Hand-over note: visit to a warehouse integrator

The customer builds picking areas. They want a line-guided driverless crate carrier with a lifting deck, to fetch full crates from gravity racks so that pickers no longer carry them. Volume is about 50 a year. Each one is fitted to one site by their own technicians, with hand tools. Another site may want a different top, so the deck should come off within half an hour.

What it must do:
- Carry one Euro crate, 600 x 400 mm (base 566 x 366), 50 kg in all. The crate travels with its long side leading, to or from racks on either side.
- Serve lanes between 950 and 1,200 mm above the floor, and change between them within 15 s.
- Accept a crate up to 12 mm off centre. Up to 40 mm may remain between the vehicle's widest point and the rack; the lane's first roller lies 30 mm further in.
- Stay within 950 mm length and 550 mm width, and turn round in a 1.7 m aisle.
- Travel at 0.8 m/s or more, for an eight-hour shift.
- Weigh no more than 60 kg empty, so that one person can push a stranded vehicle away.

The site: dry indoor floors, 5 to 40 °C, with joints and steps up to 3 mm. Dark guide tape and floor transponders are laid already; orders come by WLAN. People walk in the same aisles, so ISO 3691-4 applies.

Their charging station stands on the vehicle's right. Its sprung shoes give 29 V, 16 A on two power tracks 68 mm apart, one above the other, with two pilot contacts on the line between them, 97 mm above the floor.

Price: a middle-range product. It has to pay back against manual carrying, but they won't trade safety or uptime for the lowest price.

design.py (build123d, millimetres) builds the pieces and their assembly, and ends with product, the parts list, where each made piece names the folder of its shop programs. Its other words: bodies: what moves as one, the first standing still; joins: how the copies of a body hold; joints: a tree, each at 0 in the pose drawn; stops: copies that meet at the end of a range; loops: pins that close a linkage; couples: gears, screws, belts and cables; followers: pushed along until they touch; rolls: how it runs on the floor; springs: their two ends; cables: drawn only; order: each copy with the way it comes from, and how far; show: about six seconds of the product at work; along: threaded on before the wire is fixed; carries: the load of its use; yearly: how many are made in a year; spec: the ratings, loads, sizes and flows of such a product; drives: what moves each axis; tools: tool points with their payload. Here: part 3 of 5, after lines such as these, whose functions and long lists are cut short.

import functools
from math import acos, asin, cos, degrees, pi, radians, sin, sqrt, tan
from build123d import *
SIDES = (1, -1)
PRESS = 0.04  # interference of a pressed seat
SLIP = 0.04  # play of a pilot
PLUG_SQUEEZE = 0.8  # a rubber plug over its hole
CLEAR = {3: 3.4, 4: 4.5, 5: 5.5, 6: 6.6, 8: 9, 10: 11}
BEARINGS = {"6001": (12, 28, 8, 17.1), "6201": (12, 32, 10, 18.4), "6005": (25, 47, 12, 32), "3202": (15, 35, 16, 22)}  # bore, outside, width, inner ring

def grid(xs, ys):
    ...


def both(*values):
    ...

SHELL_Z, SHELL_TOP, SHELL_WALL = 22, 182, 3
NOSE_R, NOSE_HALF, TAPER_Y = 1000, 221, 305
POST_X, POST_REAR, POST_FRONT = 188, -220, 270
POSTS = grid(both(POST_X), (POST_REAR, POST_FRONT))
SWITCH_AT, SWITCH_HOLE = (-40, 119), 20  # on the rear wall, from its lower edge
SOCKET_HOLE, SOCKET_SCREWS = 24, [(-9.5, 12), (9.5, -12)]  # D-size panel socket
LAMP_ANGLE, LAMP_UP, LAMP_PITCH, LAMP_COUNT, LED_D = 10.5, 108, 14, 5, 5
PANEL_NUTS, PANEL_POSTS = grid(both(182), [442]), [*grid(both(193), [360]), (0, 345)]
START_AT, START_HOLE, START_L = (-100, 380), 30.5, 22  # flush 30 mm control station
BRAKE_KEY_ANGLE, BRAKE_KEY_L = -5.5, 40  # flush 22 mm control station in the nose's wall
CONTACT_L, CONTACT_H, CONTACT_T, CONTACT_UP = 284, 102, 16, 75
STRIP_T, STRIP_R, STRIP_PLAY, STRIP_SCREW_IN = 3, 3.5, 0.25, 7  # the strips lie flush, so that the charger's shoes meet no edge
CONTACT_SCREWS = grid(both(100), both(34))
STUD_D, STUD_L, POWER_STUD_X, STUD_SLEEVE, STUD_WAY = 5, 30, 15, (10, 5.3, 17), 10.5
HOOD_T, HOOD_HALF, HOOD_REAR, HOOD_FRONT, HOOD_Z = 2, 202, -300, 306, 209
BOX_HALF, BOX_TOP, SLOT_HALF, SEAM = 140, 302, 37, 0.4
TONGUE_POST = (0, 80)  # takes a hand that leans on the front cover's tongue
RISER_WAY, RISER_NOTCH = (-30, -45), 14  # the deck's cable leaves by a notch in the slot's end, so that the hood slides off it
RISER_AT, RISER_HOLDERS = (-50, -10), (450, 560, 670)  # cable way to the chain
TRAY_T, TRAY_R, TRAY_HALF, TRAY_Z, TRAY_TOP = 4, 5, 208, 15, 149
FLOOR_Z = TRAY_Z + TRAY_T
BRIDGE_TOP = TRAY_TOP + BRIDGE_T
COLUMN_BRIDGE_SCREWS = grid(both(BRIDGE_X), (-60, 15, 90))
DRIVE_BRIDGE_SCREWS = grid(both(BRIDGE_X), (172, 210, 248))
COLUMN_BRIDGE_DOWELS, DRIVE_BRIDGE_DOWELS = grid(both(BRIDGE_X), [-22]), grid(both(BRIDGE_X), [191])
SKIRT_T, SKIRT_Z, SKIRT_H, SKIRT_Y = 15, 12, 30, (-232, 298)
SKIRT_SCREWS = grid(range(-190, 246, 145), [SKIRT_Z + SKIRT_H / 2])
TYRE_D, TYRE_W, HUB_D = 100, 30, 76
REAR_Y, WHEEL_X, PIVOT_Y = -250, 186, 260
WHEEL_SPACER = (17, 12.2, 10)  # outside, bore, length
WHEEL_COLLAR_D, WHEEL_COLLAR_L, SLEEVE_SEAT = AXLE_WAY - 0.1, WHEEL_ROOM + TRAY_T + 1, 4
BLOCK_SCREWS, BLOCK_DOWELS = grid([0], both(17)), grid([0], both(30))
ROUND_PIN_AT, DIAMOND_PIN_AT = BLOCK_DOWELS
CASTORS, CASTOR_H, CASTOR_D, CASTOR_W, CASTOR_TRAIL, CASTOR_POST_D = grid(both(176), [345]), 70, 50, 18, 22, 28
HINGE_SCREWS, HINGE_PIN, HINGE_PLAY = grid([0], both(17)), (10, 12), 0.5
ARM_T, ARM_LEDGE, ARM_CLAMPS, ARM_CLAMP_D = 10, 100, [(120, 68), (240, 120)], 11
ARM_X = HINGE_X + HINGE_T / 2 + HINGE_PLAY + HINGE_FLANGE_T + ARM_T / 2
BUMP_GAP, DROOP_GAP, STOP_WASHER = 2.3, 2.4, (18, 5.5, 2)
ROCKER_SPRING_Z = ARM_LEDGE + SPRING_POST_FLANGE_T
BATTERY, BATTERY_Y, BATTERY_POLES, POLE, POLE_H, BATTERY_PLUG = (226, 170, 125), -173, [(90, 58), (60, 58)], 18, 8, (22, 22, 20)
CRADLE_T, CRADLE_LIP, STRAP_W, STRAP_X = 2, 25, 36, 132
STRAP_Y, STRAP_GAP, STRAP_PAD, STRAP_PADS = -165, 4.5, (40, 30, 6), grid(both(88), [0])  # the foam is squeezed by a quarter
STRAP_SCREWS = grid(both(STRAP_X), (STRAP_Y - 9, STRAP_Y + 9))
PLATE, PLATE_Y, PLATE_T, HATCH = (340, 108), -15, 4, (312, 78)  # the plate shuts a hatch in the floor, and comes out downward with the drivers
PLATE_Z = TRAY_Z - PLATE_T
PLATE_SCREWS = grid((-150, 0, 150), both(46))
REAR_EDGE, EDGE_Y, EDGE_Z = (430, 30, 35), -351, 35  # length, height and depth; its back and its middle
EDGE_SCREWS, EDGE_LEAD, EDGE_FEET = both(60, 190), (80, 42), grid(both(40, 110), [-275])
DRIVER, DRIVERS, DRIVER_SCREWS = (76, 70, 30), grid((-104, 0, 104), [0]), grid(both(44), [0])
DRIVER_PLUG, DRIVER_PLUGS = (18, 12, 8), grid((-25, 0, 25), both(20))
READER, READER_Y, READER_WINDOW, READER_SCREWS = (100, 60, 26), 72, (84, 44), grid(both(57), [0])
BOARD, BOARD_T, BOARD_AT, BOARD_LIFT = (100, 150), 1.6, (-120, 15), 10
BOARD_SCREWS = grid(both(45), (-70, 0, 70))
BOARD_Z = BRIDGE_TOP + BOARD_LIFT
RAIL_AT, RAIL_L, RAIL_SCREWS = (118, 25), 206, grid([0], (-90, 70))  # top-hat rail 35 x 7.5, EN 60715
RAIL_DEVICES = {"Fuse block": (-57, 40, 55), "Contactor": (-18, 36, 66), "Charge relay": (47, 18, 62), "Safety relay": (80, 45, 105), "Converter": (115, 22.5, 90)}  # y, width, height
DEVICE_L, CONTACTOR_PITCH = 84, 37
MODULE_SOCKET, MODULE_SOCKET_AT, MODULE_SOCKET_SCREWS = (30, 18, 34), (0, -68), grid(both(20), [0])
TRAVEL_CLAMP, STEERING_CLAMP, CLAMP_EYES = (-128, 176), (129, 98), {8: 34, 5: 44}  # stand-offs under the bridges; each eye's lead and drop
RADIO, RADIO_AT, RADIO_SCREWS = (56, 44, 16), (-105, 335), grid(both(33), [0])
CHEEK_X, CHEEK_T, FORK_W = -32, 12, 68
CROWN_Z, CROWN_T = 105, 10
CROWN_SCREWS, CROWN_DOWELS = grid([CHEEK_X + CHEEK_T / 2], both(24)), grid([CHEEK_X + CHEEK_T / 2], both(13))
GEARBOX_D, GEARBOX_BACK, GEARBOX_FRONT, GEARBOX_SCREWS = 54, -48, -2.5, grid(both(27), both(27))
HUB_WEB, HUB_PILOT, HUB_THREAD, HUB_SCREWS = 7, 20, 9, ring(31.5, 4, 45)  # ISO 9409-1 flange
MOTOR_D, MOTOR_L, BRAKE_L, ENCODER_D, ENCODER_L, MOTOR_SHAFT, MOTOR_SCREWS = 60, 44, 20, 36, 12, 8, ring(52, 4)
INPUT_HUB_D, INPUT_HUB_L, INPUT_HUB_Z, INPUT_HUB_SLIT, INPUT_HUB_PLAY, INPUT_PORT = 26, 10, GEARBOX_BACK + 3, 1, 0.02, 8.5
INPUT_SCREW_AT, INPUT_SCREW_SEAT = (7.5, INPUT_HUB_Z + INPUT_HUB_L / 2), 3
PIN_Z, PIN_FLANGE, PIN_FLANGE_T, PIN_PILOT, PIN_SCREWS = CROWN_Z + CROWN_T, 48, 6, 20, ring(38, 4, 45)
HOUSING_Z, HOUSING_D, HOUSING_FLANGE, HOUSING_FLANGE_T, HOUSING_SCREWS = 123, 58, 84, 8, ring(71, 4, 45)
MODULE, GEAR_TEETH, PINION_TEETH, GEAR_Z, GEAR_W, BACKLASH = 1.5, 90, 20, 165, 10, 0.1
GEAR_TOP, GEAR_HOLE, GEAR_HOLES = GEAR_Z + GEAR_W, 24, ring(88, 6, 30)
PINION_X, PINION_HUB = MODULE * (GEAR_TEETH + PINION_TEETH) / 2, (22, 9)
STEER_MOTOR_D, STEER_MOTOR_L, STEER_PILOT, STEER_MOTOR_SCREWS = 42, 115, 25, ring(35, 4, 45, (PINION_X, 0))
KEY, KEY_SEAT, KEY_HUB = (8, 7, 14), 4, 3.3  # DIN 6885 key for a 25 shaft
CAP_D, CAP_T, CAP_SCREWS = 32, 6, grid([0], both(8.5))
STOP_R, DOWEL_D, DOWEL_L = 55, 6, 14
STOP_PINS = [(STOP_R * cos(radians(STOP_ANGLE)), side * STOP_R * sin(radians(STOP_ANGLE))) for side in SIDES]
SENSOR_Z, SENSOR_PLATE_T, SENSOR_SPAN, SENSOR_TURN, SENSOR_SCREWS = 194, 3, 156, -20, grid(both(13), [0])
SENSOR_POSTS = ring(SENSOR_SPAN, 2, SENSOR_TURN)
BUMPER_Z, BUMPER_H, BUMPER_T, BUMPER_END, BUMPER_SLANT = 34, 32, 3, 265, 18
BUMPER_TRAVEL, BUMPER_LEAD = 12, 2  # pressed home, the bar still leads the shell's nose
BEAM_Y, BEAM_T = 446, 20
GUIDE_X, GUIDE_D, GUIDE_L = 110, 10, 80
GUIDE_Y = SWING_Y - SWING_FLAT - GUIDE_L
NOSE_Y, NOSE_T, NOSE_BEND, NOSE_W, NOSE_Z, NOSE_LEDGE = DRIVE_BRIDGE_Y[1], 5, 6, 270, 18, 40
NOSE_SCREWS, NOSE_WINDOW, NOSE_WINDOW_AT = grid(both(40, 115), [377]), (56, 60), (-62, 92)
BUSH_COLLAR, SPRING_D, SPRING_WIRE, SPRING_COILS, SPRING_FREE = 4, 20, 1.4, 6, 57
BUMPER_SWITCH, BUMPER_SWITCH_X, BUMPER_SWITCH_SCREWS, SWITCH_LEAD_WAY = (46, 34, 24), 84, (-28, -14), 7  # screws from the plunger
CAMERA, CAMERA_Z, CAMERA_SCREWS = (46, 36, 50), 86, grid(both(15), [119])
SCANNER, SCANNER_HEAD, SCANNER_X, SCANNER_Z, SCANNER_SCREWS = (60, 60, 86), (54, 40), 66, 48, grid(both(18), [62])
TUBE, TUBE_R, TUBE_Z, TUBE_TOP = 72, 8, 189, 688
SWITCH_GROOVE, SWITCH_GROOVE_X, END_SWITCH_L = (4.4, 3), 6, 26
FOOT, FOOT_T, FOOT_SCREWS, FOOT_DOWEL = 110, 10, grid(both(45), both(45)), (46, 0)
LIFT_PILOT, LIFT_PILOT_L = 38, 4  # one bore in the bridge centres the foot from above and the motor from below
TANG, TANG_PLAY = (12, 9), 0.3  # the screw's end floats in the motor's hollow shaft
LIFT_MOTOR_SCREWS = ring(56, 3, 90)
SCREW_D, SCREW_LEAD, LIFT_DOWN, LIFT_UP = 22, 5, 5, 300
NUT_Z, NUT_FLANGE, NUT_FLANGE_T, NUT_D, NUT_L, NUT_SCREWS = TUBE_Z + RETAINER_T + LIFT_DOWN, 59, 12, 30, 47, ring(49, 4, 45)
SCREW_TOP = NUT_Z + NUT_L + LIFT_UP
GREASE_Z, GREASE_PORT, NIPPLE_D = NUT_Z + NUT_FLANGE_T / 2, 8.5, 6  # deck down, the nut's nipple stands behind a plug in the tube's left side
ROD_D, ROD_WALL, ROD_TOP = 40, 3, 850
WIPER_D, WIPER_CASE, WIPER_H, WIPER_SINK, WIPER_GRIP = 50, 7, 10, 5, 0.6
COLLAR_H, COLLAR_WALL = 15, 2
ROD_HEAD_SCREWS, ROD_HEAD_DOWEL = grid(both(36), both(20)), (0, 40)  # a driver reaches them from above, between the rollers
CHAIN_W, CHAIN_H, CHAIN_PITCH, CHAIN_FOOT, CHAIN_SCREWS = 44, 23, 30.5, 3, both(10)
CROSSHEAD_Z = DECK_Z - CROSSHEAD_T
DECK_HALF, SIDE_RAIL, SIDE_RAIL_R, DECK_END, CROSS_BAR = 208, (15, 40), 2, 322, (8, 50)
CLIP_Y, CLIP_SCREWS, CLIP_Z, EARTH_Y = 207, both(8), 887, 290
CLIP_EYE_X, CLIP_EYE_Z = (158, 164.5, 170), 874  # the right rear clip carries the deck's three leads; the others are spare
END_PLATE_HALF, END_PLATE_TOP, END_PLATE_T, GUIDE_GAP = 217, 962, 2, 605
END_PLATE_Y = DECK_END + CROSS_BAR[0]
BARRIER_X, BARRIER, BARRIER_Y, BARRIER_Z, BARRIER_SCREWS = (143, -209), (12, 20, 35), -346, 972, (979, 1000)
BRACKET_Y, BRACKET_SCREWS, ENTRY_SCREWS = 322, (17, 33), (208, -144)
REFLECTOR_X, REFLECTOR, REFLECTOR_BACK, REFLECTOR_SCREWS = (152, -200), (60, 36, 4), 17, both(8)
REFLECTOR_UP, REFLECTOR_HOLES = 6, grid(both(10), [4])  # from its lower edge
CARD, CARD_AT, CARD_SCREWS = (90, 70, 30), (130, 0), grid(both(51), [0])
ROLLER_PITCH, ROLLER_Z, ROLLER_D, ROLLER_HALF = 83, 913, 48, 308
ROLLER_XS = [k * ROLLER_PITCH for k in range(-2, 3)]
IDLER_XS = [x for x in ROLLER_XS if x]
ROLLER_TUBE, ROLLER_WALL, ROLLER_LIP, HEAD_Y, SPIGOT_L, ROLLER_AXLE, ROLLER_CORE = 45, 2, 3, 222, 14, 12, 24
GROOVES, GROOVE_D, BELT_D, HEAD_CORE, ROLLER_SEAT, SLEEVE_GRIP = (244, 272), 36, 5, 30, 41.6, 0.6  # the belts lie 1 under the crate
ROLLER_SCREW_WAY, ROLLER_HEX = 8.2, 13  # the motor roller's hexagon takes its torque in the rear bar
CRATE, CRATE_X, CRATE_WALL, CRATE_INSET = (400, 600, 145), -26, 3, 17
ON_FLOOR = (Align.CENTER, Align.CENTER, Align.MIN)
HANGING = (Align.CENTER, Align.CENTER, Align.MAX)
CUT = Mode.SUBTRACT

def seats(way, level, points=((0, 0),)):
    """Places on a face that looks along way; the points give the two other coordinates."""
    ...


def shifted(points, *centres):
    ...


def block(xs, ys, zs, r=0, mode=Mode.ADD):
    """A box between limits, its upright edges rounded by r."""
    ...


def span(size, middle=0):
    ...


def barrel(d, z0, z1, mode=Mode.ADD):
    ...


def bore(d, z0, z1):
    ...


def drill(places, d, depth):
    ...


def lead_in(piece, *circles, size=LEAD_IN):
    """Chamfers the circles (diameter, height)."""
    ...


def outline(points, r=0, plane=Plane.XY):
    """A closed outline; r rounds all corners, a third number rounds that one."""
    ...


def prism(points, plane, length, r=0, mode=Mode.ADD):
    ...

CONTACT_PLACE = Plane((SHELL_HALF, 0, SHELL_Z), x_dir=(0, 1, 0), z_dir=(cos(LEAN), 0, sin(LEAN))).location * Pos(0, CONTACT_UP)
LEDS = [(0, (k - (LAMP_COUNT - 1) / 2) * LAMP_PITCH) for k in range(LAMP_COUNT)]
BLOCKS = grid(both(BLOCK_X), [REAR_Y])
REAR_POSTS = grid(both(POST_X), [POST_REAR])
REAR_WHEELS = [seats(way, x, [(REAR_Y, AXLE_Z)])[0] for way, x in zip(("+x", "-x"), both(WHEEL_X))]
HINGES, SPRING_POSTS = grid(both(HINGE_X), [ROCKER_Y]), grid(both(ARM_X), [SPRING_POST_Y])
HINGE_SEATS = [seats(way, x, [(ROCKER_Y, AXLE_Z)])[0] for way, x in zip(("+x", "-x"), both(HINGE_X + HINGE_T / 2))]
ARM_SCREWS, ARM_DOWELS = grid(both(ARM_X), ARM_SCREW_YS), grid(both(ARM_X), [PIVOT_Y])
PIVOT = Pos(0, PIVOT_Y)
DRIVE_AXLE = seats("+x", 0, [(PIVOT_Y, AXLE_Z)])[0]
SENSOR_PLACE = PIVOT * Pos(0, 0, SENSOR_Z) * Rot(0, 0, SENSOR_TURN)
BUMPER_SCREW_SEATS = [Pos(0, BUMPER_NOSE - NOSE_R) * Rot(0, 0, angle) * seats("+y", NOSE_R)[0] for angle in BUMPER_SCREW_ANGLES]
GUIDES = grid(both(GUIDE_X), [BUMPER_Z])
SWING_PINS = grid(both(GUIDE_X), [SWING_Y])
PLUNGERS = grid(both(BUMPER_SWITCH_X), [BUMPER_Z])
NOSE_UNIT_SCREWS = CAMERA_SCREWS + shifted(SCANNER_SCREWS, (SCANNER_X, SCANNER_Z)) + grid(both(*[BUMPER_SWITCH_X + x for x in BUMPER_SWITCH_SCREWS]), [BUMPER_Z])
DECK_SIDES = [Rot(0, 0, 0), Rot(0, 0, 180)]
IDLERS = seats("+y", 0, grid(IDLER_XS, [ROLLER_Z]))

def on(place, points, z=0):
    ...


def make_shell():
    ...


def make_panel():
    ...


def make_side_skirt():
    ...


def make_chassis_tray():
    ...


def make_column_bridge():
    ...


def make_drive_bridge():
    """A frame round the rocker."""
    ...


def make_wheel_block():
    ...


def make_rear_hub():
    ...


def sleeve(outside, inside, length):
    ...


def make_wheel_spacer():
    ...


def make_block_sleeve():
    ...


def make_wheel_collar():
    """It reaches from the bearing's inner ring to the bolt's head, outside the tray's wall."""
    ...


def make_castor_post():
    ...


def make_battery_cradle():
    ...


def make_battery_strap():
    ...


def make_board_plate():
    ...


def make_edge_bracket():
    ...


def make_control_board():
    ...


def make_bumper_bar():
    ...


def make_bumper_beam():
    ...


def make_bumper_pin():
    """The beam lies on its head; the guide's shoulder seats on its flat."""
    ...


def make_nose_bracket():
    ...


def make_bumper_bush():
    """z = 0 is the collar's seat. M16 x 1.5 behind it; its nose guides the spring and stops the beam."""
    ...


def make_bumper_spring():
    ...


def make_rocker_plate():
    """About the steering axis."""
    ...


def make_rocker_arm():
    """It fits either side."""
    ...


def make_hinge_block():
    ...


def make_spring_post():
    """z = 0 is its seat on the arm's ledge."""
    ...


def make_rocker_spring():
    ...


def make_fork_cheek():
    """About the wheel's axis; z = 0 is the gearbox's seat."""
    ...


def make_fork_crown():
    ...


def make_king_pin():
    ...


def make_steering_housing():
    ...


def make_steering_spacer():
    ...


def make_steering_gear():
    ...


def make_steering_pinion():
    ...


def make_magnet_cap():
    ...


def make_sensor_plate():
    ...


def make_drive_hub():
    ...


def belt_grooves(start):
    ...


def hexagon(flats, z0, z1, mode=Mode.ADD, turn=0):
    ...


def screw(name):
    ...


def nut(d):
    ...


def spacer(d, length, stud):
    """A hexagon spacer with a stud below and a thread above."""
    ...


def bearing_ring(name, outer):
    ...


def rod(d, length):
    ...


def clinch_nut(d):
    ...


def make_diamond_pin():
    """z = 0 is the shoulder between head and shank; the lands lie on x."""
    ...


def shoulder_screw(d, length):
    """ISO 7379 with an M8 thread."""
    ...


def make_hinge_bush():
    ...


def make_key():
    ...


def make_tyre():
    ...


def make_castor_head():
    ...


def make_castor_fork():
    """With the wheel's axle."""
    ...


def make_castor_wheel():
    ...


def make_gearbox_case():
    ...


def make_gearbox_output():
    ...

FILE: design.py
def make_gearbox_sun():
    """With its clamping hub, which is slit along the shaft and half across behind the collar."""
    r, way, neck = INPUT_HUB_D / 2, MOTOR_SHAFT + INPUT_HUB_PLAY, INPUT_HUB_Z + INPUT_HUB_L
    with BuildPart() as sun:
        barrel(16, neck, -16)
        barrel(INPUT_HUB_D, INPUT_HUB_Z, neck)
        bore(way, GEARBOX_BACK, GEARBOX_BACK + 19)
        lead_in(sun, (way, INPUT_HUB_Z))
        block(span(INPUT_HUB_SLIT), (0, r), (INPUT_HUB_Z, neck), mode=CUT)
        block(both(r), (0, r), (neck, neck + INPUT_HUB_SLIT), mode=CUT)
        drill(seats("+x", r, [INPUT_SCREW_AT]), 4, INPUT_HUB_D)
        drill(seats("+x", r, [INPUT_SCREW_AT]), CLEAR[4], r)
        drill(seats("+x", r, [INPUT_SCREW_AT]), 8, r - INPUT_SCREW_SEAT)
    return sun.part


MOTOR_BACK = GEARBOX_BACK - MOTOR_L
BRAKE_BACK = MOTOR_BACK - BRAKE_L


def make_travel_stator():
    with BuildPart() as stator:
        barrel(MOTOR_D, MOTOR_BACK, GEARBOX_BACK)
        barrel(30 - SLIP, GEARBOX_BACK, GEARBOX_BACK + 2)
        bore(35, MOTOR_BACK + 8, GEARBOX_BACK - 8)
        bore(MOTOR_SHAFT + 0.06, MOTOR_BACK, GEARBOX_BACK + 2)
        drill(seats("-z", MOTOR_BACK, MOTOR_SCREWS), CLEAR[3], MOTOR_L)
    return stator.part


def make_travel_rotor():
    """With the brake's disc and the encoder's code wheel."""
    with BuildPart() as rotor:
        barrel(MOTOR_SHAFT, BRAKE_BACK - 7, GEARBOX_BACK + 18)
        barrel(34, MOTOR_BACK + 8.1, GEARBOX_BACK - 8.1)
        barrel(32, MOTOR_BACK - 6, MOTOR_BACK - 2)
        barrel(20, BRAKE_BACK - 5, BRAKE_BACK - 4)
    return rotor.part


def make_travel_brake():
    with BuildPart() as brake:
        barrel(42, BRAKE_BACK, MOTOR_BACK)
        bore(33, MOTOR_BACK - 6.2, MOTOR_BACK)
        bore(MOTOR_SHAFT + 2, BRAKE_BACK, MOTOR_BACK)
    return brake.part


def make_travel_encoder():
    with BuildPart() as encoder:
        barrel(ENCODER_D, BRAKE_BACK - ENCODER_L, BRAKE_BACK)
        bore(22, BRAKE_BACK - 8, BRAKE_BACK)
    return encoder.part


def make_steering_motor():
    with BuildPart() as motor:
        barrel(STEER_MOTOR_D, -45, 0)
        barrel(STEER_MOTOR_D - 2, -STEER_MOTOR_L, -45)
        barrel(STEER_PILOT - SLIP, 0, 3)
        bore(MOTOR_SHAFT + 0.06, -20, 3)
        drill(seats("+z", 0, shifted(STEER_MOTOR_SCREWS, (-PINION_X, 0))), 4, 9)
    return motor.part


def make_steering_shaft():
    top = GEAR_TOP + PINION_HUB[1] - TRAY_TOP
    with BuildPart() as shaft:
        barrel(MOTOR_SHAFT, -19.9, top)
        block((3, 5), both(4), (top - 15, top), mode=CUT)
    return shaft.part


def make_angle_sensor():
    with BuildPart() as sensor:
        barrel(36, -11, 0)
        drill(seats("+z", 0, SENSOR_SCREWS), 3, 8)
    return sensor.part


def make_lift_motor():
    """A worm gear motor with a hollow shaft, a brake and an encoder on its tail; z = 0 is its face."""
    with BuildPart() as motor:
        block(both(36), (-36, 48), (-52, 0), 14)
        barrel(LIFT_PILOT - SLIP, 0, LIFT_PILOT_L)
        lead_in(motor, (LIFT_PILOT - SLIP, LIFT_PILOT_L))
        with Locations(*seats("-x", -30, [(28, -31)])):
            Cylinder(16, 20, align=ON_FLOOR)
        with Locations(*seats("-x", -46, [(28, -31)])):
            for r, length in ((29, 88), (25, 88 + BRAKE_L), (21, 88 + BRAKE_L + ENCODER_L)):
                Cylinder(r, length, align=ON_FLOOR)
        bore(22.1, -48, LIFT_PILOT_L)
        drill(seats("+z", 0, LIFT_MOTOR_SCREWS), 5, 13)
    return motor.part


def two_flats(d, flats, z0, z1, mode=Mode.ADD):
    with BuildSketch(Plane.XY.offset(z0)) as section:
        Circle(d / 2)
        Rectangle(d, flats, mode=Mode.INTERSECT)
    extrude(section.sketch, z1 - z0, mode=mode)


def make_lift_shaft():
    with BuildPart() as shaft:
        barrel(22, -47.9, LIFT_PILOT_L)
        two_flats(*[size + TANG_PLAY for size in TANG], -48, LIFT_PILOT_L, CUT)
        with Locations((0, 0, LIFT_PILOT_L)):
            Cone(0, 8, 8, align=HANGING, mode=CUT)
    return shaft.part


def make_lead_screw():
    """z = 0 is the shoulder on the bearing."""
    journal, _, width, _ = BEARINGS["3202"]
    with BuildPart() as piece:
        barrel(SCREW_D, 0, SCREW_TOP - TUBE_Z)
        barrel(journal, -width - 9, 0)
        two_flats(*TANG, -75, -width - 9)
        chamfer(piece.faces().sort_by(Axis.Z)[0].edges(), 1)
        drill(seats("+z", SCREW_TOP - TUBE_Z), 6, 14)
    return piece.part


def make_lead_nut():
    with BuildPart() as piece:
        barrel(NUT_FLANGE, 0, NUT_FLANGE_T)
        barrel(NUT_D, NUT_FLANGE_T, NUT_L)
        bore(SCREW_D + 0.1, 0, NUT_L)
        drill(seats("-z", 0, NUT_SCREWS), CLEAR[4], NUT_FLANGE_T)
        drill(seats("-z", 0, NUT_SCREWS), 8, 4.5)
        for d, depth in ((NIPPLE_D, NIPPLE_D), (3, NUT_FLANGE / 2)):
            drill(seats("-x", -NUT_FLANGE / 2, [(0, GREASE_Z - NUT_Z)]), d, depth)
    return piece.part


def make_grease_nipple():
    with BuildPart() as nipple:
        barrel(NIPPLE_D, -NIPPLE_D, -0.5)
        Cone(0, 2.5, 2.5, align=HANGING, mode=CUT)
        bore(1.5, -NIPPLE_D, 0)
    return nipple.part


def push_plug(d, length, head, height):
    """Its rubber shank is squeezed into a hole of d; z = 0 is the face round that hole."""
    with BuildPart() as piece:
        barrel(d + PLUG_SQUEEZE, -length, 0)
        barrel(head, 0, height)
        lead_in(piece, (d + PLUG_SQUEEZE, -length), (head, height))
    return piece.part


def slotted_nut(d, outside, height):
    with BuildPart() as piece:
        barrel(outside, 0, height)
        bore(d, 0, height)
        with PolarLocations(outside / 2, 4):
            Box(3, 4, 2 * height, mode=CUT)
    return piece.part


def make_wiper():
    with BuildPart() as wiper:
        revolve(outline([(ROD_D / 2 + 1, 0), (WIPER_D / 2 + PRESS, 0), (WIPER_D / 2 + PRESS, WIPER_CASE), (ROD_D / 2 + 1, WIPER_H), ((ROD_D - WIPER_GRIP) / 2, WIPER_H)], plane=Plane.XZ), Axis.Z)
    return wiper.part


def make_end_switch():
    with BuildPart() as switch:
        block(span(SWITCH_GROOVE[0]), (-SWITCH_GROOVE[1], 0), span(END_SWITCH_L), 0.5)
    return switch.part


def chain_link(foot):
    """Outer cheeks with holes at the origin, inner cheeks with pins one pitch along x; an end link has a foot for its cross bars."""
    r, outer, seam, inner = CHAIN_H / 2, CHAIN_W / 2, CHAIN_W / 2 - 2.5, CHAIN_W / 2 - 5
    waist = (r + 0.3, CHAIN_PITCH - r - 0.3)
    with BuildPart() as link:
        for side in SIDES:
            block((0, waist[1]), both(r), (side * seam, side * outer))
            barrel(CHAIN_H, side * seam, side * outer)
            bore(7.1, side * seam, side * outer)
            block(waist, both(r), (side * inner, side * outer))
            block((waist[0], CHAIN_PITCH), both(r), (side * inner, side * (seam - 0.1)))
            with Locations((CHAIN_PITCH, 0, side * (inner + seam - 0.1) / 2)):
                Cylinder(r, seam - 0.1 - inner)
            with Locations((CHAIN_PITCH, 0, side * (inner + outer) / 2)):
                Cylinder(3.5, outer - inner)
            if not foot:
                block(span(15, CHAIN_PITCH / 2), (side * r, side * (r - 2.5)), both(inner))
        if foot:
            block(span(15, CHAIN_PITCH / 2), (r - 1, r + CHAIN_FOOT), both(inner))
            block(waist, (r, r + CHAIN_FOOT), both(outer))
            drill(seats("+y", r + CHAIN_FOOT, grid([CHAIN_PITCH / 2], CHAIN_SCREWS)), CLEAR[4], CHAIN_FOOT + 1)
    return link.part


def make_roller_stator():
    """The motor roller's axle, motor and gear; the lead leaves its hollow rear end."""
    with BuildPart() as stator:
        barrel(ROLLER_AXLE, -END_PLATE_Y - 12, DECK_END)
        hexagon(ROLLER_HEX, 0.5 - END_PLATE_Y, -DECK_END, turn=30)
        barrel(38, -ROLLER_HALF + 14, 0)
        for side in SIDES:
            barrel(16, side * DECK_END, side * (ROLLER_HALF + 0.1))
        drill(seats("+z", DECK_END), 8, 15)
    return stator.part


def make_roller_drum():
    with BuildPart() as drum:
        barrel(ROLLER_TUBE, -ROLLER_HALF, HEAD_Y)
        barrel(ROLLER_D, HEAD_Y, ROLLER_HALF)
        belt_grooves(0)
        bore(ROLLER_TUBE - 3, -ROLLER_HALF + 12, HEAD_Y)
        bore(ROLLER_AXLE + 0.06, *both(ROLLER_HALF))
    return drum.part

def make_belt():
    with BuildPart() as belt:
        with BuildSketch(mode=Mode.PRIVATE) as loop:
            SlotCenterToCenter(ROLLER_PITCH, GROOVE_D + BELT_D - 0.2)
        path = loop.wire()
        with BuildSketch(Plane(path @ 0, z_dir=path % 0)):
            Circle(BELT_D / 2 - 0.1)
        sweep(path=path)
    return belt.part


def eared_box(size, screws=(), d=4):
    """A housing that stands on z = 0, with a fixing ear of 3 under each screw."""
    with BuildPart() as box:
        block(span(size[0]), span(size[1]), (0, size[2]), 3)
        if screws:
            block(both(screws[0][0] + d + 1), both(d + 3), (0, 3), 2)
            drill(seats("+z", 3, screws), CLEAR[d], 3)
    return box.part


def make_battery():
    with BuildPart() as battery:
        block(span(BATTERY[0]), span(BATTERY[1]), (0, BATTERY[2]), 6)
        with Locations(*seats("+z", BATTERY[2], BATTERY_POLES)):
            Box(POLE, POLE, POLE_H, align=ON_FLOOR)
    return battery.part


def make_battery_plug():
    """It is pushed over one pole, and latches there."""
    with BuildPart() as piece:
        block(span(BATTERY_PLUG[0]), span(BATTERY_PLUG[1]), (0, BATTERY_PLUG[2]), 1.5)
        Box(POLE, POLE, POLE_H, align=ON_FLOOR, mode=CUT)
    return piece.part


def make_servo_driver():
    """With its keyed plugs in."""
    with BuildPart() as piece:
        add(eared_box(DRIVER, DRIVER_SCREWS, 3))
        with Locations(*seats("+z", DRIVER[2], DRIVER_PLUGS)):
            Box(*DRIVER_PLUG, align=ON_FLOOR)
    return piece.part


def make_reader():
    with BuildPart() as reader:
        add(eared_box(READER, READER_SCREWS))
        block(span(READER_WINDOW[0] - 1), span(READER_WINDOW[1] - 1), (-TRAY_T, 0), 6)
    return reader.part


def make_top_hat_rail():
    half = [(13.5, 0), (13.5, 6.5), (17.5, 6.5), (17.5, 7.5), (12.5, 7.5), (12.5, 1)]
    with BuildPart() as rail:
        prism(half + [(-x, z) for x, z in half[::-1]], Plane.XZ.offset(-RAIL_L / 2), RAIL_L)
        drill(seats("+z", 1, RAIL_SCREWS), CLEAR[5], 1)
    return rail.part


@functools.cache
def rail_device(name):
    """Its foot hooks under both lips of the rail."""
    _, width, height = RAIL_DEVICES[name]
    with BuildPart() as device:
        block(span(DEVICE_L), span(width), (4, 0.7 * height))
        block(both(23), span(width), (4, height))
        block(both(16.9), span(width), (4, 7.5), mode=CUT)
        block(both(17.5), span(width), (6.5, 7.5), mode=CUT)
        block((19, 24), span(width), (4, 22), mode=CUT)
    return device.part


def make_camera():
    w, depth, h = CAMERA
    with BuildPart() as camera:
        block(span(w), (0, depth), (0, h), 3)
        with Locations((0, depth / 2, 0)):
            Cylinder(16, 6, align=HANGING)
            Cylinder(7, 10, align=HANGING)
        drill(seats("-y", 0, shifted(CAMERA_SCREWS, (0, -CAMERA_Z))), 4, 8)
    return camera.part


def make_scanner():
    w, depth, h = SCANNER
    d, head = SCANNER_HEAD
    with BuildPart() as scanner:
        block(span(w), (0, depth), (head, h), 3)
        with Locations((0, depth / 2, 0)):
            Cone(d / 2 - 4, d / 2, head, align=ON_FLOOR)
        drill(seats("-y", 0, SCANNER_SCREWS), 4, 8)
    return scanner.part


def make_safety_edge():
    """z = 0 is its back."""
    length, height, depth = REAR_EDGE
    with BuildPart() as edge:
        block(span(length), span(height), (0, depth))
        fillet(edge.faces().sort_by(Axis.Z)[-1].edges().filter_by(Axis.X), 10)
        drill(seats("-z", 0, grid(EDGE_SCREWS, [0])), 4, 10)
    return edge.part


def make_bumper_switch():
    """Its plunger lies on the y axis; its lead leaves at the back."""
    w, depth, h = BUMPER_SWITCH
    with BuildPart() as switch:
        block((10 - w, 10), (0, depth), span(h), 2)
        drill(seats("+y", depth), 6.1, depth - 1)
        drill(seats("-y", 0, grid(BUMPER_SWITCH_SCREWS, [0])), 4, 8)
    return switch.part


def make_stop_button():
    with BuildPart() as button:
        barrel(32, 9, 21)
        fillet(button.edges().sort_by(Axis.Z)[-1], 4)
        barrel(24, 3, 9)
        barrel(30, 0, 3)
        barrel(22, -16, 0)
        barrel(20, -40, -16)
    return button.part


def make_start_key():
    """A ring of light lies between its bezel and its button."""
    with BuildPart() as key:
        barrel(35, 0, 2)
        lead_in(key, (35, 2), size=1.5)
        bore(26, 1, 2)
        barrel(22, 1, 2)
        barrel(30, -START_L, 0)
    return key.part


def make_brake_key():
    """With its key drawn."""
    with BuildPart() as switch:
        barrel(28, 0, 2)
        lead_in(switch, (28, 2), size=1)
        barrel(22, -16, 0)
        barrel(20, -BRAKE_KEY_L, -16)
        block(span(2), span(8), (-10, 2), mode=CUT)
    return switch.part


def make_main_switch():
    with BuildPart() as switch:
        block(span(26), span(32), (0, 2), 2)
        prism([(-11, 2), (11, 2), (11, 7), (0, 4), (-11, 3)], Plane.YZ.offset(-9), 18)
        barrel(SWITCH_HOLE - 0.2, -20, 0)
        with Locations((0, 0, -SHELL_WALL)):
            Cone(SWITCH_HOLE / 2 - 0.5, SWITCH_HOLE / 2 + 0.5, 5, align=HANGING)
    return switch.part


def socket(capped):
    with BuildPart() as piece:
        block(span(28), span(33), (0, 2), 3.5)
        barrel(SOCKET_HOLE - 0.4, -20, 4)
        if capped:
            prism([(-16, -7), (-4, -20), (4, -20), (16, -7), (16, 7), (4, 20), (-4, 20), (-16, 7)], Plane.XY.offset(0), 8, 4)
            drill(seats("+z", 8, SOCKET_SCREWS), 6.4, 6)
        else:
            bore(19, -10, 4)
        drill(seats("+z", 2, SOCKET_SCREWS), CLEAR[3], 2)
    return piece.part


def make_socket_frame():
    with BuildPart() as frame:
        block(span(28), span(33), (-3, 0), 3.5)
        bore(SOCKET_HOLE, -3, 0)
        drill(seats("+z", 0, SOCKET_SCREWS), 3, 3)
    return frame.part


def make_front_lamp():
    with BuildPart() as lamp:
        block(span(10), span(LAMP_COUNT * LAMP_PITCH), (-8, 0), 2)
        with Locations(*LEDS):
            Cylinder(LED_D / 2, SHELL_WALL + 1, align=ON_FLOOR)
        with Locations(*[(x, y, SHELL_WALL + 1) for x, y in LEDS]):
            Sphere(LED_D / 2 - 0.1)
    return lamp.part


def make_light_barrier():
    w, depth, h = BARRIER
    with BuildPart() as barrier:
        block((-w, 0), span(depth), (0, h), 2)
        chamfer(barrier.faces().sort_by(Axis.Z)[-1].edges(), 1)
        drill(seats("+x", 0, [(0, z - BARRIER_Z) for z in BARRIER_SCREWS]), 3, 8)
    return barrier.part


def make_reflector():
    """y = 0 is its lower edge."""
    w, h, t = REFLECTOR
    with BuildPart() as reflector:
        block(span(w), (0, h), (0, t), 3)
        drill(seats("+z", t, REFLECTOR_HOLES), CLEAR[3], t)
    return reflector.part


def make_cable_clip():
    """x = 0 is the side rail's inner face."""
    eye, z = [x + SIDE_RAIL[0] - DECK_HALF for x in (CLIP_EYE_X[0] - 3, CLIP_EYE_X[-1] + 3)], CLIP_EYE_Z - CLIP_Z
    with BuildPart() as clip:
        block((-10, 0), span(26), span(11), 1)
        block((eye[0] - 2, 0), span(12), (z - 5, -5))
        block(eye, span(12), span(5.6, z), mode=CUT)
        drill(seats("+x", 0, grid(CLIP_SCREWS, [0])), 3, 8)
    return clip.part


def make_cable_clamp():
    """It hangs from z = 0; the leads run along y through its eyes."""
    with BuildPart() as clamp:
        barrel(4, 0, 8)
        hexagon(7, 5 - CLAMP_EYES[8], 0)
        for wall, mode in ((3, Mode.ADD), (0.2, CUT)):
            for d, drop in CLAMP_EYES.items():
                with Locations(*seats("+y", 0, [(0, -drop)])):
                    Cylinder(d / 2 + wall, 8, mode=mode)
    return clamp.part


def make_cable_holder():
    """It sticks to the column's left side; the riser runs along z through its eye."""
    with BuildPart() as holder:
        face = -TUBE / 2 - RISER_AT[0]
        block((face - 2, face), span(20), span(20))
        block((0, face), span(4), span(8))
        barrel(11, *span(8))
        bore(7.4, *span(8))
    return holder.part


def make_grommet():
    """U-shaped, open to the hood's slot."""
    end = -SLOT_HALF - COLLAR_WALL - RISER_WAY[1]
    with BuildPart() as grommet:
        for d, z0, z1, mode in ((RISER_NOTCH, -HOOD_T, 0, Mode.ADD), (RISER_NOTCH + 4, 0, 2, Mode.ADD), (RISER_NOTCH + 4, -HOOD_T - 2, -HOOD_T, Mode.ADD), (RISER_NOTCH - 5, -HOOD_T - 2, 2, CUT)):
            barrel(d, z0, z1, mode)
            block(span(d), (0, RISER_NOTCH), (z0, z1), mode=mode)
        block(both(RISER_NOTCH), (end, RISER_NOTCH), both(RISER_NOTCH), mode=CUT)
    return grommet.part


def make_crate():
    w, length, h = CRATE
    t, x, y = CRATE_WALL, CRATE[0] / 2 - CRATE_INSET, CRATE[1] / 2 - CRATE_INSET
    skirt, belt, grip = 9, h - 22, h - 55
    with BuildPart() as crate:
        block(both(x), both(y), (0, h), 8)
        for z in (skirt, belt, h - t):
            block(span(w), span(length), (z, z + t), 16)
        block(span(w - 10), span(length - 10), (belt, h), 12)
        for side in SIDES:
            rib = lambda wall, rim: [(side * (wall - 1), skirt), (side * (rim - 1), skirt), (side * (rim - 1), skirt + 4), (side * (wall + 6), skirt + 22), (side * (wall + 6), belt - 24), (side * (rim - 1), belt), (side * (rim - 1), h), (side * (wall - 1), h)]
            for at in both(70, 228, 270):
                prism(rib(x, w / 2), Plane.XZ.offset(at - t / 2), t)
            for at in both(148, 170):
                prism(rib(y, length / 2), Plane.YZ.offset(at - t / 2), t)
            block((side * x, side * (w / 2 - 4)), both(70), (grip, grip + t))
            block((side * x, side * (w / 2 - 1)), span(t), (belt, h))
            with BuildSketch(Plane.YZ.offset(side * x)) as scallops:
                with Locations(*grid((-24, 0, 24), [belt + 8])):
                    Circle(14)
                with Locations((0, belt - 5)):
                    Rectangle(length, 12, mode=Mode.INTERSECT)
            extrude(scallops.sketch, CRATE_INSET - 1, dir=(side, 0, 0))
            block(both(70), (side * y, side * (length / 2 - 4)), (grip - t, belt))
            block(both(67), (side * (y - t), side * length / 2), (grip, belt - 4), mode=CUT)
            drill(seats("+y", max(side * length / 2, side * (y - t)), grid(both(12, 36), [belt - 17])), 32, length / 2 - y + t)
        block(both(x - t), both(y - t), (t, h), 5, CUT)
    return crate.part


# Parts list

BRIGHT, GREY, BLACK, DARK = "aluminium", "#a9abaa anodised aluminium", "#141414 plastic", "#2b2b2b plastic"
SHEET, PLATE_STOCK, ACETAL = "aluminium 5052-H32", "aluminium 6061-T6", "acetal (POM)"
MADE = {
    "Shell": ("ABS", "#d81e1e plastic"),
    "Panel": ("acrylic", "#0c0c0c plastic"),
    "Hood": (SHEET, BRIGHT),
    "Front cover": (SHEET, BRIGHT),
    "Contact plate": (ACETAL, "#1fa870 plastic"),
    "Power strip": ("copper", "copper"),
    "Pilot strip": ("copper", "copper"),
    "Side skirt": (ACETAL, BLACK),
    "Chassis tray": (SHEET, "black paint"),
    "Column bridge": (PLATE_STOCK, BRIGHT),
    "Drive bridge": (PLATE_STOCK, BRIGHT),
    "Wheel block": (PLATE_STOCK, BRIGHT),
    "Rear hub": (PLATE_STOCK, BRIGHT),
    "Wheel spacer": ("stainless steel 303", "stainless steel"),
    "Block sleeve": ("stainless steel 303", "stainless steel"),
    "Wheel collar": ("stainless steel 303", "stainless steel"),
    "Castor post": (PLATE_STOCK, BRIGHT),
    "Battery cradle": (SHEET, BRIGHT),
    "Battery strap": (SHEET, BRIGHT),
    "Board plate": (SHEET, BRIGHT),
    "Edge bracket": (SHEET, "black paint"),
    "Control board": ("FR4", "green plastic"),
    "Bumper bar": (SHEET, BRIGHT),
    "Bumper beam": (ACETAL, BLACK),
    "Nose bracket": (SHEET, "black paint"),
    "Bumper bush": ("brass C360", "brass"),
    "Bumper pin": ("stainless steel 303", "stainless steel"),
    "Bumper spring": ("stainless steel 304", "stainless steel"),
    "Rocker plate": (PLATE_STOCK, BRIGHT),
    "Rocker arm": (PLATE_STOCK, BRIGHT),
    "Hinge block": (PLATE_STOCK, BRIGHT),
    "Spring post": (PLATE_STOCK, BRIGHT),
    "Rocker spring": ("stainless steel 304", "stainless steel"),
    "Fork cheek": (PLATE_STOCK, BRIGHT),
    "Fork crown": (PLATE_STOCK, BRIGHT),
    "King pin": ("steel C45", "blackened steel"),
    "Steering housing": (PLATE_STOCK, BRIGHT),
    "Steering spacer": ("stainless steel 303", "stainless steel"),
    "Steering gear": (PLATE_STOCK, "#55585a anodised aluminium"),
    "Steering pinion": ("steel C45", "blackened steel"),
    "Magnet cap": (PLATE_STOCK, BRIGHT),
    "Sensor plate": (SHEET, BRIGHT),
    "Drive hub": (PLATE_STOCK, BRIGHT),
    "Column foot": (PLATE_STOCK, BRIGHT),
    "Bearing retainer": ("stainless steel 304", "stainless steel"),
    "Column tube": ("aluminium 6063-T6", BRIGHT),
    "Piston": (PLATE_STOCK, BRIGHT),
    "Slide pad": (ACETAL, "white plastic"),
    "Sprung pad": (ACETAL, "white plastic"),
    "Lift rod": ("stainless steel 304", "stainless steel"),
    "Screw guide": ("brass C360", "brass"),
    "Head gasket": ("rubber NBR", "black rubber"),
    "Head cap": (PLATE_STOCK, GREY),
    "Rod bush": (ACETAL, "white plastic"),
    "Column collar": ("PA12", DARK),
    "Rod head": (PLATE_STOCK, BRIGHT),
    "Crosshead": (PLATE_STOCK, BRIGHT),
    "Deck support": (SHEET, BRIGHT),
    "Side rail": (PLATE_STOCK, BRIGHT),
    "Rear bar": (PLATE_STOCK, BRIGHT),
    "Front bar": (PLATE_STOCK, BRIGHT),
    "Rear plate": (SHEET, BRIGHT),
    "Front plate": (SHEET, BRIGHT),
    "Entry guide": (ACETAL, "#b8b8b4 plastic"),
    "Barrier bracket": (SHEET, BRIGHT),
    "Reflector bracket": (SHEET, BRIGHT),
    "Chain plate": (SHEET, BRIGHT),
    "Roller tube": ("aluminium 6063-T6", BRIGHT),
    "Roller sleeve": ("TPU", "black rubber"),
    "Belt head": (PLATE_STOCK, BRIGHT),
    "Roller end": (PLATE_STOCK, BRIGHT),
    "Roller axle": ("aluminium 7075-T6", BRIGHT),
    "Roller spacer": (PLATE_STOCK, BRIGHT),
}
SCREWS = {
    "Skirt screw": "ISO10642 M4x20",
    "Axle bolt": "ISO4762 M12x70",
    "Block screw": "ISO7380 M8x20",
    "Bridge screw": "ISO4762 M6x20",
    "Strap screw": "ISO4762 M4x8",
    "Hatch screw": "ISO10642 M4x8",
    "Edge screw": "ISO7380 M4x12",
    "Plate screw": "ISO10642 M4x10",
    "Driver screw": "ISO4762 M3x6",
    "Ear screw": "ISO4762 M4x8",
    "Board screw": "ISO4762 M3x6",
    "Socket screw": "ISO4762 M3x10",
    "Rail screw": "ISO7380 M5x10",
    "Lift motor screw": "ISO10642 M5x20",
    "Post screw": "ISO4762 M10x25",
    "Nose screw": "ISO4762 M5x12",
    "Nose unit screw": "ISO7380 M4x12",
    "Bumper screw": "ISO7380 M5x16",
    "Hinge block screw": "ISO7380 M6x16",
    "Arm screw": "ISO4762 M5x20",
    "Spring screw": "ISO4762 M5x80",
    "Housing screw": "ISO7380 M5x16",
    "Pin screw": "ISO7380 M5x16",
    "Crown screw": "ISO4762 M6x20",
    "Gearbox screw": "ISO4762 M5x25",
    "Motor screw": "ISO4762 M3x50",
    "Clamp screw": "ISO4762 M4x10",
    "Hub screw": "ISO7380 M5x16",
    "Steering motor screw": "ISO7380 M4x16",
    "Pinion screw": "ISO4026 M4x8",
    "Cap screw": "ISO10642 M4x12",
    "Sensor screw": "ISO10642 M3x10",
    "Panel screw": "ISO7380 M4x12",
    "Cover screw": "ISO7380 M5x10",
    "Contact screw": "ISO10642 M6x30",
    "Strip screw": "ISO10642 M3x12",
    "Flange screw": "ISO7380 M3x8",
    "Foot screw": "ISO4762 M8x20",
    "Tube screw": "ISO4762 M6x40",
    "Retainer screw": "ISO10642 M4x12",
    "Nut screw": "ISO4762 M4x16",
    "Pad screw": "ISO10642 M4x10",
    "Guide screw": "ISO7380 M6x20",
    "Head cap screw": "ISO4762 M6x35",
    "Rod head screw": "ISO4762 M8x25",
    "Rail foot screw": "ISO4762 M6x25",
    "Rail end screw": "ISO10642 M5x20",
    "Support screw": "ISO10642 M4x12",
    "End plate screw": "ISO7380 M4x10",
    "Roller screw": "ISO7380 M8x25",
    "Earth screw": "ISO7380 M6x12",  # bonding points against static
    "Clip screw": "ISO7380 M3x20",
    "Bracket screw": "ISO7380 M3x16",
    "Barrier screw": "ISO7380 M3x8",
    "Reflector screw": "ISO7380 M3x12",
    "Chain plate screw": "ISO7380 M5x12",
    "Chain foot screw": "ISO7380 M4x8",
    "Chain head screw": "ISO10642 M4x14",
}
SPACERS = {  # thread, length, stud
    "Board spacer": (3, BOARD_LIFT, 6),
    "Sensor spacer": (4, SENSOR_Z - BRIDGE_TOP, 8),
    "Rear post": (5, SHELL_TOP - SHELL_WALL - TRAY_TOP, 8),
    "Front post": (5, SHELL_TOP - SHELL_WALL - BRIDGE_TOP, 8),
    "Panel post": (4, SHELL_TOP - SHELL_WALL - BRIDGE_TOP, 8),
    "Cover post": (5, HOOD_Z - HOOD_T - SHELL_TOP, 11),
    "Tongue post": (5, BOX_TOP - HOOD_T - 1 - BRIDGE_TOP, 8),
}


def fix(name, places):
    return [place * screw(SCREWS[name]) for place in places]


def put(piece, places):
    return [place * piece for place in places]


def spaced(name, places):
    return put(spacer(*SPACERS[name]), places)


if __name__ == "__main__":
    up, down = functools.partial(seats, "+z"), functools.partial(seats, "-z")
    at_pivot = lambda points: shifted(points, (0, PIVOT_Y))
    sides = lambda x, points: seats("+x", x, points) + seats("-x", -x, points)
    turned = lambda places: [side * place for side in DECK_SIDES for place in places]
    ends = lambda y, points: turned(seats("-y", -y, points))
    along = lambda places, *steps: [place * Pos(0, 0, step) for place in places for step in steps]
    flip = Rot(180, 0, 0)
    wheel_blocks = [place * side for place, side in zip(up(FLOOR_Z, BLOCKS), DECK_SIDES)]
    half_wheel, steering_width, roller_width = TYRE_W / 2, BEARINGS["6005"][2], BEARINGS["6001"][2]
    wheel_bearings = along(REAR_WHEELS, -half_wheel, half_wheel - BEARINGS["6201"][2])
    steering_bearings = along([PIVOT], HOUSING_Z, BRIDGE_TOP - steering_width)
    roller_bearings = along(IDLERS, -ROLLER_HALF, ROLLER_HALF - roller_width)
    lift_bearing = Pos(0, 0, TUBE_Z - BEARINGS["3202"][2])
    rail_place = lambda y: Pos(RAIL_AT[0], y, BRIDGE_TOP)
    bumper_switches = [Pos(x, NOSE_Y, z) * Rot(0, turn, 0) for (x, z), turn in zip(PLUNGERS, (0, 180))]
    strips_z, lugs_z = CONTACT_T - STRIP_T, STRIP_T + STUD_SLEEVE[2]
    dowel = rod(DOWEL_D, DOWEL_L)
    contact_backs = [place * flip for place in on(CONTACT_PLACE, CONTACT_SCREWS, -SHELL_WALL)]
    plate_face = END_PLATE_Y + END_PLATE_T
    axle_ends = seats("-y", -plate_face, grid(IDLER_XS, [ROLLER_Z])) + seats("+y", plate_face, grid(ROLLER_XS, [ROLLER_Z]))
    clips = turned([Pos(DECK_HALF - SIDE_RAIL[0], y, CLIP_Z) for y in both(CLIP_Y)])
    barriers = [Pos(x, BARRIER_Y, BARRIER_Z) for x in BARRIER_X]
    reflector_brackets = [Pos(x, BRACKET_Y, END_PLATE_TOP) for x in REFLECTOR_X]
    reflectors = [place * seats("-y", REFLECTOR_BACK, [(0, REFLECTOR_UP)])[0] for place in reflector_brackets]
    reflector_seats = [seat for place in reflectors for seat in on(place, REFLECTOR_HOLES)]
    nut_sag = 15**2 / 2 / NOSE_R  # the ring nut's rim meets the curved wall first
    controller = Pos(*CARD_AT, CROSSHEAD_Z) * flip
    plunger = BEAM_Y - NOSE_Y - BUMPER_TRAVEL - 2

    assembly = Compound(children=[
        Location() * make_chassis_tray(),  # Chassis tray-1
        *put(clinch_nut(6), down(TRAY_TOP - TRAY_T, COLUMN_BRIDGE_SCREWS + DRIVE_BRIDGE_SCREWS)),  # Clinch nut
        *put(clinch_nut(5), down(TRAY_TOP - TRAY_T, REAR_POSTS)),  # Post nut
        *put(make_side_skirt(), [seats("+x", TRAY_HALF)[0], seats("-x", -TRAY_HALF, [(0, 2 * SKIRT_Z + SKIRT_H)])[0]]),  # Side skirt
        *fix("Skirt screw", sides(TRAY_HALF + SKIRT_T, SKIRT_SCREWS)),  # Skirt screw
        *put(make_wheel_block(), wheel_blocks),  # Wheel block
        *put(make_block_sleeve(), along(REAR_WHEELS, -half_wheel - WHEEL_SPACER[2] - SLEEVE_SEAT)),  # Block sleeve
        *put(dowel, [place * Pos(*ROUND_PIN_AT, -TRAY_T) for place in wheel_blocks]),  # Block dowel
        *put(make_diamond_pin(), [place * Pos(*DIAMOND_PIN_AT) for place in wheel_blocks]),  # Diamond pin
        *fix("Block screw", down(TRAY_Z, shifted(BLOCK_SCREWS, *BLOCKS))),  # Block screw
        *put(make_rear_hub(), REAR_WHEELS),  # Rear hub
        *put(make_tyre(), [*REAR_WHEELS, DRIVE_AXLE]),  # Tyre
        *put(bearing_ring("6201", False), wheel_bearings),  # Wheel bearing inner
        *put(bearing_ring("6201", True), wheel_bearings),  # Wheel bearing outer
        *put(make_wheel_spacer(), along(REAR_WHEELS, -WHEEL_SPACER[2] / 2)),  # Wheel spacer
        *put(make_wheel_collar(), along(REAR_WHEELS, half_wheel)),  # Wheel collar
        *fix("Axle bolt", along(REAR_WHEELS, half_wheel + WHEEL_COLLAR_L)),  # Axle bolt
        Pos(0, READER_Y, FLOOR_Z) * make_reader(),  # Transponder reader-1
        Pos(0, PLATE_Y, PLATE_Z) * make_board_plate(),  # Board plate-1
        *put(make_servo_driver(), up(PLATE_Z + PLATE_T, shifted(DRIVERS, (0, PLATE_Y)))),  # Servo driver
        *fix("Driver screw", up(PLATE_Z + PLATE_T + 3, shifted(shifted(DRIVER_SCREWS, *DRIVERS), (0, PLATE_Y)))),  # Driver screw
        *fix("Hatch screw", down(PLATE_Z, shifted(PLATE_SCREWS, (0, PLATE_Y)) + EDGE_FEET)),  # Hatch screw
        Location() * make_edge_bracket(),  # Edge bracket-1
        seats("-y", EDGE_Y, [(0, EDGE_Z)])[0] * make_safety_edge(),  # Safety edge-1
        *fix("Edge screw", seats("+y", EDGE_Y + PLATE_T, grid(EDGE_SCREWS, [EDGE_Z]))),  # Edge screw
        *fix("Ear screw", up(FLOOR_Z + 3, shifted(READER_SCREWS, (0, READER_Y))) + up(BRIDGE_TOP + 3, shifted(RADIO_SCREWS, RADIO_AT)) + on(controller, CARD_SCREWS, 3)),  # Ear screw
        Pos(0, BATTERY_Y, FLOOR_Z) * make_battery_cradle(),  # Battery cradle-1
        Pos(0, BATTERY_Y, FLOOR_Z + CRADLE_T) * make_battery(),  # Battery-1
        *put(make_battery_plug(), up(FLOOR_Z + CRADLE_T + BATTERY[2], shifted(BATTERY_POLES, (0, BATTERY_Y)))),  # Battery plug
        Pos(0, STRAP_Y, FLOOR_Z + CRADLE_T) * make_battery_strap(),  # Battery strap-1
        *put(eared_box(STRAP_PAD), up(FLOOR_Z + CRADLE_T + BATTERY[2], shifted(STRAP_PADS, (0, STRAP_Y)))),  # Strap pad
        *fix("Strap screw", up(FLOOR_Z + 2 * CRADLE_T, STRAP_SCREWS)),  # Strap screw
        Pos(0, 0, TRAY_TOP) * make_column_bridge(),  # Column bridge-1
        *fix("Bridge screw", up(BRIDGE_TOP, COLUMN_BRIDGE_SCREWS + DRIVE_BRIDGE_SCREWS)),  # Bridge screw
        *put(dowel, down(BRIDGE_TOP, COLUMN_BRIDGE_DOWELS + DRIVE_BRIDGE_DOWELS)),  # Bridge dowel
        *spaced("Board spacer", up(BRIDGE_TOP, shifted(BOARD_SCREWS, BOARD_AT))),  # Board spacer
        Pos(*BOARD_AT, BOARD_Z) * make_control_board(),  # Control board-1
        *fix("Board screw", up(BOARD_Z + BOARD_T, shifted(BOARD_SCREWS, BOARD_AT))),  # Board screw
        Pos(*RAIL_AT, BRIDGE_TOP) * make_top_hat_rail(),  # Top-hat rail-1
        *fix("Rail screw", up(BRIDGE_TOP + 1, shifted(RAIL_SCREWS, RAIL_AT))),  # Rail screw
        rail_place(RAIL_DEVICES["Fuse block"][0]) * rail_device("Fuse block"),  # Fuse block-1
        *put(rail_device("Contactor"), [rail_place(RAIL_DEVICES["Contactor"][0] + k * CONTACTOR_PITCH) for k in range(2)]),  # Contactor
        rail_place(RAIL_DEVICES["Charge relay"][0]) * rail_device("Charge relay"),  # Charge relay-1
        rail_place(RAIL_DEVICES["Safety relay"][0]) * rail_device("Safety relay"),  # Safety relay-1
        rail_place(RAIL_DEVICES["Converter"][0]) * rail_device("Converter"),  # Converter-1
        Pos(*MODULE_SOCKET_AT, BRIDGE_TOP) * eared_box(MODULE_SOCKET, MODULE_SOCKET_SCREWS, 3),  # Module socket-1
        *fix("Socket screw", up(BRIDGE_TOP + 3, shifted(MODULE_SOCKET_SCREWS, MODULE_SOCKET_AT))),  # Socket screw
        *put(make_cable_clamp(), up(TRAY_TOP, [TRAVEL_CLAMP, STEERING_CLAMP])),  # Cable clamp
        *spaced("Tongue post", up(BRIDGE_TOP, [TONGUE_POST])),  # Tongue post
        # Rocker
        Pos(0, 0, TRAY_TOP) * make_drive_bridge(),  # Drive bridge-1
        PIVOT * Pos(0, 0, TRAY_TOP) * make_rocker_plate(),  # Rocker plate-1
        *put(make_rocker_arm(), [Pos(x, 0) for x in both(ARM_X)]),  # Rocker arm
        *put(dowel, up(TRAY_TOP - DOWEL_L / 2, ARM_DOWELS)),  # Arm dowel
        *fix("Arm screw", up(BRIDGE_TOP, ARM_SCREWS)),  # Arm screw
        *put(make_hinge_bush(), along(HINGE_SEATS, HINGE_PLAY)),  # Hinge bush
        *put(make_hinge_block(), up(FLOOR_Z, HINGES)),  # Hinge block
        *put(dowel, up(TRAY_Z, HINGES)),  # Hinge dowel
        *fix("Hinge block screw", down(TRAY_Z, shifted(HINGE_SCREWS, *HINGES))),  # Hinge block screw
        *put(shoulder_screw(*HINGE_PIN), along(HINGE_SEATS, HINGE_PIN[1])),  # Hinge screw
        *put(make_spring_post(), up(ARM_LEDGE, SPRING_POSTS)),  # Spring post
        *put(make_rocker_spring(), up(ROCKER_SPRING_Z, SPRING_POSTS)),  # Rocker spring
        *put(sleeve(*STOP_WASHER), up(BRIDGE_TOP + DROOP_GAP, SPRING_POSTS)),  # Stop washer
        *fix("Spring screw", up(BRIDGE_TOP + DROOP_GAP + STOP_WASHER[2], SPRING_POSTS)),  # Spring screw
        # Drive and steering module
        PIVOT * Pos(0, 0, HOUSING_Z) * make_steering_housing(),  # Steering housing-1
        *fix("Housing screw", up(BRIDGE_TOP, at_pivot(HOUSING_SCREWS))),  # Housing screw
        *put(bearing_ring("6005", False), steering_bearings),  # Steering bearing inner
        *put(bearing_ring("6005", True), steering_bearings),  # Steering bearing outer
        PIVOT * Pos(0, 0, HOUSING_Z + steering_width) * make_steering_spacer(),  # Steering spacer-1
        PIVOT * Pos(0, 0, PIN_Z) * make_king_pin(),  # King pin-1
        PIVOT * seats("+x", BEARINGS["6005"][0] / 2 - KEY_SEAT, [(0, GEAR_TOP - KEY[2] / 2)])[0] * make_key(),  # Key-1
        PIVOT * Pos(0, 0, GEAR_Z) * make_steering_gear(),  # Steering gear-1
        PIVOT * Pos(0, 0, GEAR_TOP) * make_magnet_cap(),  # Magnet cap-1
        *fix("Cap screw", up(GEAR_TOP + CAP_T, at_pivot(CAP_SCREWS))),  # Cap screw
        PIVOT * Pos(0, 0, GEAR_TOP + CAP_T - 2.5) * rod(6, 3),  # Sensor magnet-1
        *put(dowel, up(TRAY_TOP, at_pivot(STOP_PINS)) + down(GEAR_TOP, at_pivot([(-STOP_R, 0)]))),  # Stop pin
        PIVOT * Pos(0, 0, CROWN_Z) * make_fork_crown(),  # Fork crown-1
        *fix("Pin screw", down(CROWN_Z, at_pivot(PIN_SCREWS))),  # Pin screw
        DRIVE_AXLE * Pos(0, 0, CHEEK_X) * make_fork_cheek(),  # Fork cheek-1
        *put(dowel, up(CROWN_Z - DOWEL_L / 2, at_pivot(CROWN_DOWELS)) + up(BRIDGE_TOP - DOWEL_L / 2, [FOOT_DOWEL]) + up(CROSSHEAD_Z - DOWEL_L / 2, [ROD_HEAD_DOWEL])),  # Dowel
        *fix("Crown screw", up(PIN_Z, at_pivot(CROWN_SCREWS))),  # Crown screw
        DRIVE_AXLE * make_gearbox_case(),  # Gearbox case-1
        DRIVE_AXLE * make_gearbox_output(),  # Gearbox output-1
        DRIVE_AXLE * make_gearbox_sun(),  # Gearbox sun-1
        *fix("Gearbox screw", [DRIVE_AXLE * seat for seat in down(GEARBOX_BACK, GEARBOX_SCREWS)]),  # Gearbox screw
        DRIVE_AXLE * make_travel_stator(),  # Travel stator-1
        DRIVE_AXLE * make_travel_rotor(),  # Travel rotor-1
        DRIVE_AXLE * make_travel_brake(),  # Travel brake-1
        DRIVE_AXLE * make_travel_encoder(),  # Travel encoder-1
        *fix("Motor screw", [DRIVE_AXLE * seat for seat in down(MOTOR_BACK, MOTOR_SCREWS)]),  # Motor screw
        *fix("Clamp screw", [DRIVE_AXLE * seat for seat in seats("+x", INPUT_SCREW_SEAT, [INPUT_SCREW_AT])]),  # Clamp screw
        DRIVE_AXLE * seats("+x", FORK_W / 2, [INPUT_SCREW_AT])[0] * push_plug(INPUT_PORT, 4, 12, 1.5),  # Gearbox plug-1
        DRIVE_AXLE * make_drive_hub(),  # Drive hub-1
        *fix("Hub screw", on(DRIVE_AXLE, HUB_SCREWS, half_wheel)),  # Hub screw
        PIVOT * Pos(PINION_X, 0, TRAY_TOP) * make_steering_motor(),  # Steering motor-1
        PIVOT * Pos(PINION_X, 0, TRAY_TOP) * Rot(0, 0, 180 / PINION_TEETH) * make_steering_shaft(),  # Steering shaft-1
        *fix("Steering motor screw", up(BRIDGE_TOP, at_pivot(STEER_MOTOR_SCREWS))),  # Steering motor screw
        PIVOT * Pos(PINION_X, 0, GEAR_Z) * Rot(0, 0, 180 / PINION_TEETH) * make_steering_pinion(),  # Steering pinion-1

        *fix("Pinion screw", [PIVOT * Pos(PINION_X, 0) * Rot(0, 0, 180 / PINION_TEETH) * seats("+x", PINION_HUB[0] / 2, [(0, GEAR_TOP + PINION_HUB[1] / 2)])[0]]),  # Pinion screw
        *spaced("Sensor spacer", up(BRIDGE_TOP, at_pivot(SENSOR_POSTS))),  # Sensor spacer
        SENSOR_PLACE * make_sensor_plate(),  # Sensor plate-1
        *fix("Plate screw", up(SENSOR_Z + SENSOR_PLATE_T, at_pivot(SENSOR_POSTS))),  # Plate screw
        SENSOR_PLACE * make_angle_sensor(),  # Angle sensor-1
        *fix("Sensor screw", on(SENSOR_PLACE, SENSOR_SCREWS, SENSOR_PLATE_T)),  # Sensor screw
        Pos(*RADIO_AT, BRIDGE_TOP) * eared_box(RADIO, RADIO_SCREWS),  # Radio-1
        *put(make_castor_post(), up(CASTOR_H, CASTORS)),  # Castor post
        *fix("Post screw", up(BRIDGE_TOP, CASTORS)),  # Post screw
        *put(make_castor_head(), up(0, CASTORS)),  # Castor head
        *put(make_castor_fork(), up(0, CASTORS)),  # Castor fork
        *put(make_castor_wheel(), [seats("+x", x, [(y - CASTOR_TRAIL, CASTOR_D / 2)])[0] for x, y in CASTORS]),  # Castor wheel
        # Nose and bumper
        Location() * make_nose_bracket(),  # Nose bracket-1
        *fix("Nose screw", down(TRAY_TOP - NOSE_T, NOSE_SCREWS)),  # Nose screw
        Pos(0, NOSE_Y, CAMERA_Z) * make_camera(),  # Line camera-1
        Pos(SCANNER_X, NOSE_Y, SCANNER_Z) * make_scanner(),  # Scanner-1
        *put(make_bumper_switch(), bumper_switches),  # Bumper switch
        *put(rod(6, plunger), seats("-y", BEAM_Y, PLUNGERS)),  # Switch plunger
        *fix("Nose unit screw", seats("-y", NOSE_Y - NOSE_T, NOSE_UNIT_SCREWS)),  # Nose unit screw
        *put(make_bumper_bush(), seats("+y", NOSE_Y, GUIDES)),  # Bumper bush
        *put(nut(16), seats("-y", NOSE_Y - NOSE_T, GUIDES)),  # Bush nut
        *put(make_bumper_spring(), seats("+y", NOSE_Y + BUSH_COLLAR, GUIDES)),  # Bumper spring
        *put(shoulder_screw(GUIDE_D, GUIDE_L), seats("-y", GUIDE_Y, GUIDES)),  # Shoulder screw
        *put(make_bumper_pin(), up(BUMPER_Z, SWING_PINS)),  # Bumper pin
        Pos(0, 0, BUMPER_Z) * make_bumper_beam(),  # Bumper beam-1
        Pos(0, 0, BUMPER_Z) * make_bumper_bar(),  # Bumper bar-1
        *fix("Bumper screw", [Pos(0, 0, BUMPER_Z) * seat for seat in BUMPER_SCREW_SEATS]),  # Bumper screw
        # Skin
        Location() * make_shell(),  # Shell-1
        *spaced("Rear post", up(TRAY_TOP, REAR_POSTS)),  # Rear post
        *spaced("Panel post", up(BRIDGE_TOP, PANEL_POSTS)),  # Panel post
        *spaced("Front post", up(BRIDGE_TOP, grid(both(POST_X), [POST_FRONT]))),  # Front post
        *spaced("Cover post", up(SHELL_TOP, POSTS)),  # Cover post
        Pos(0, 0, SHELL_TOP) * make_panel(),  # Panel-1
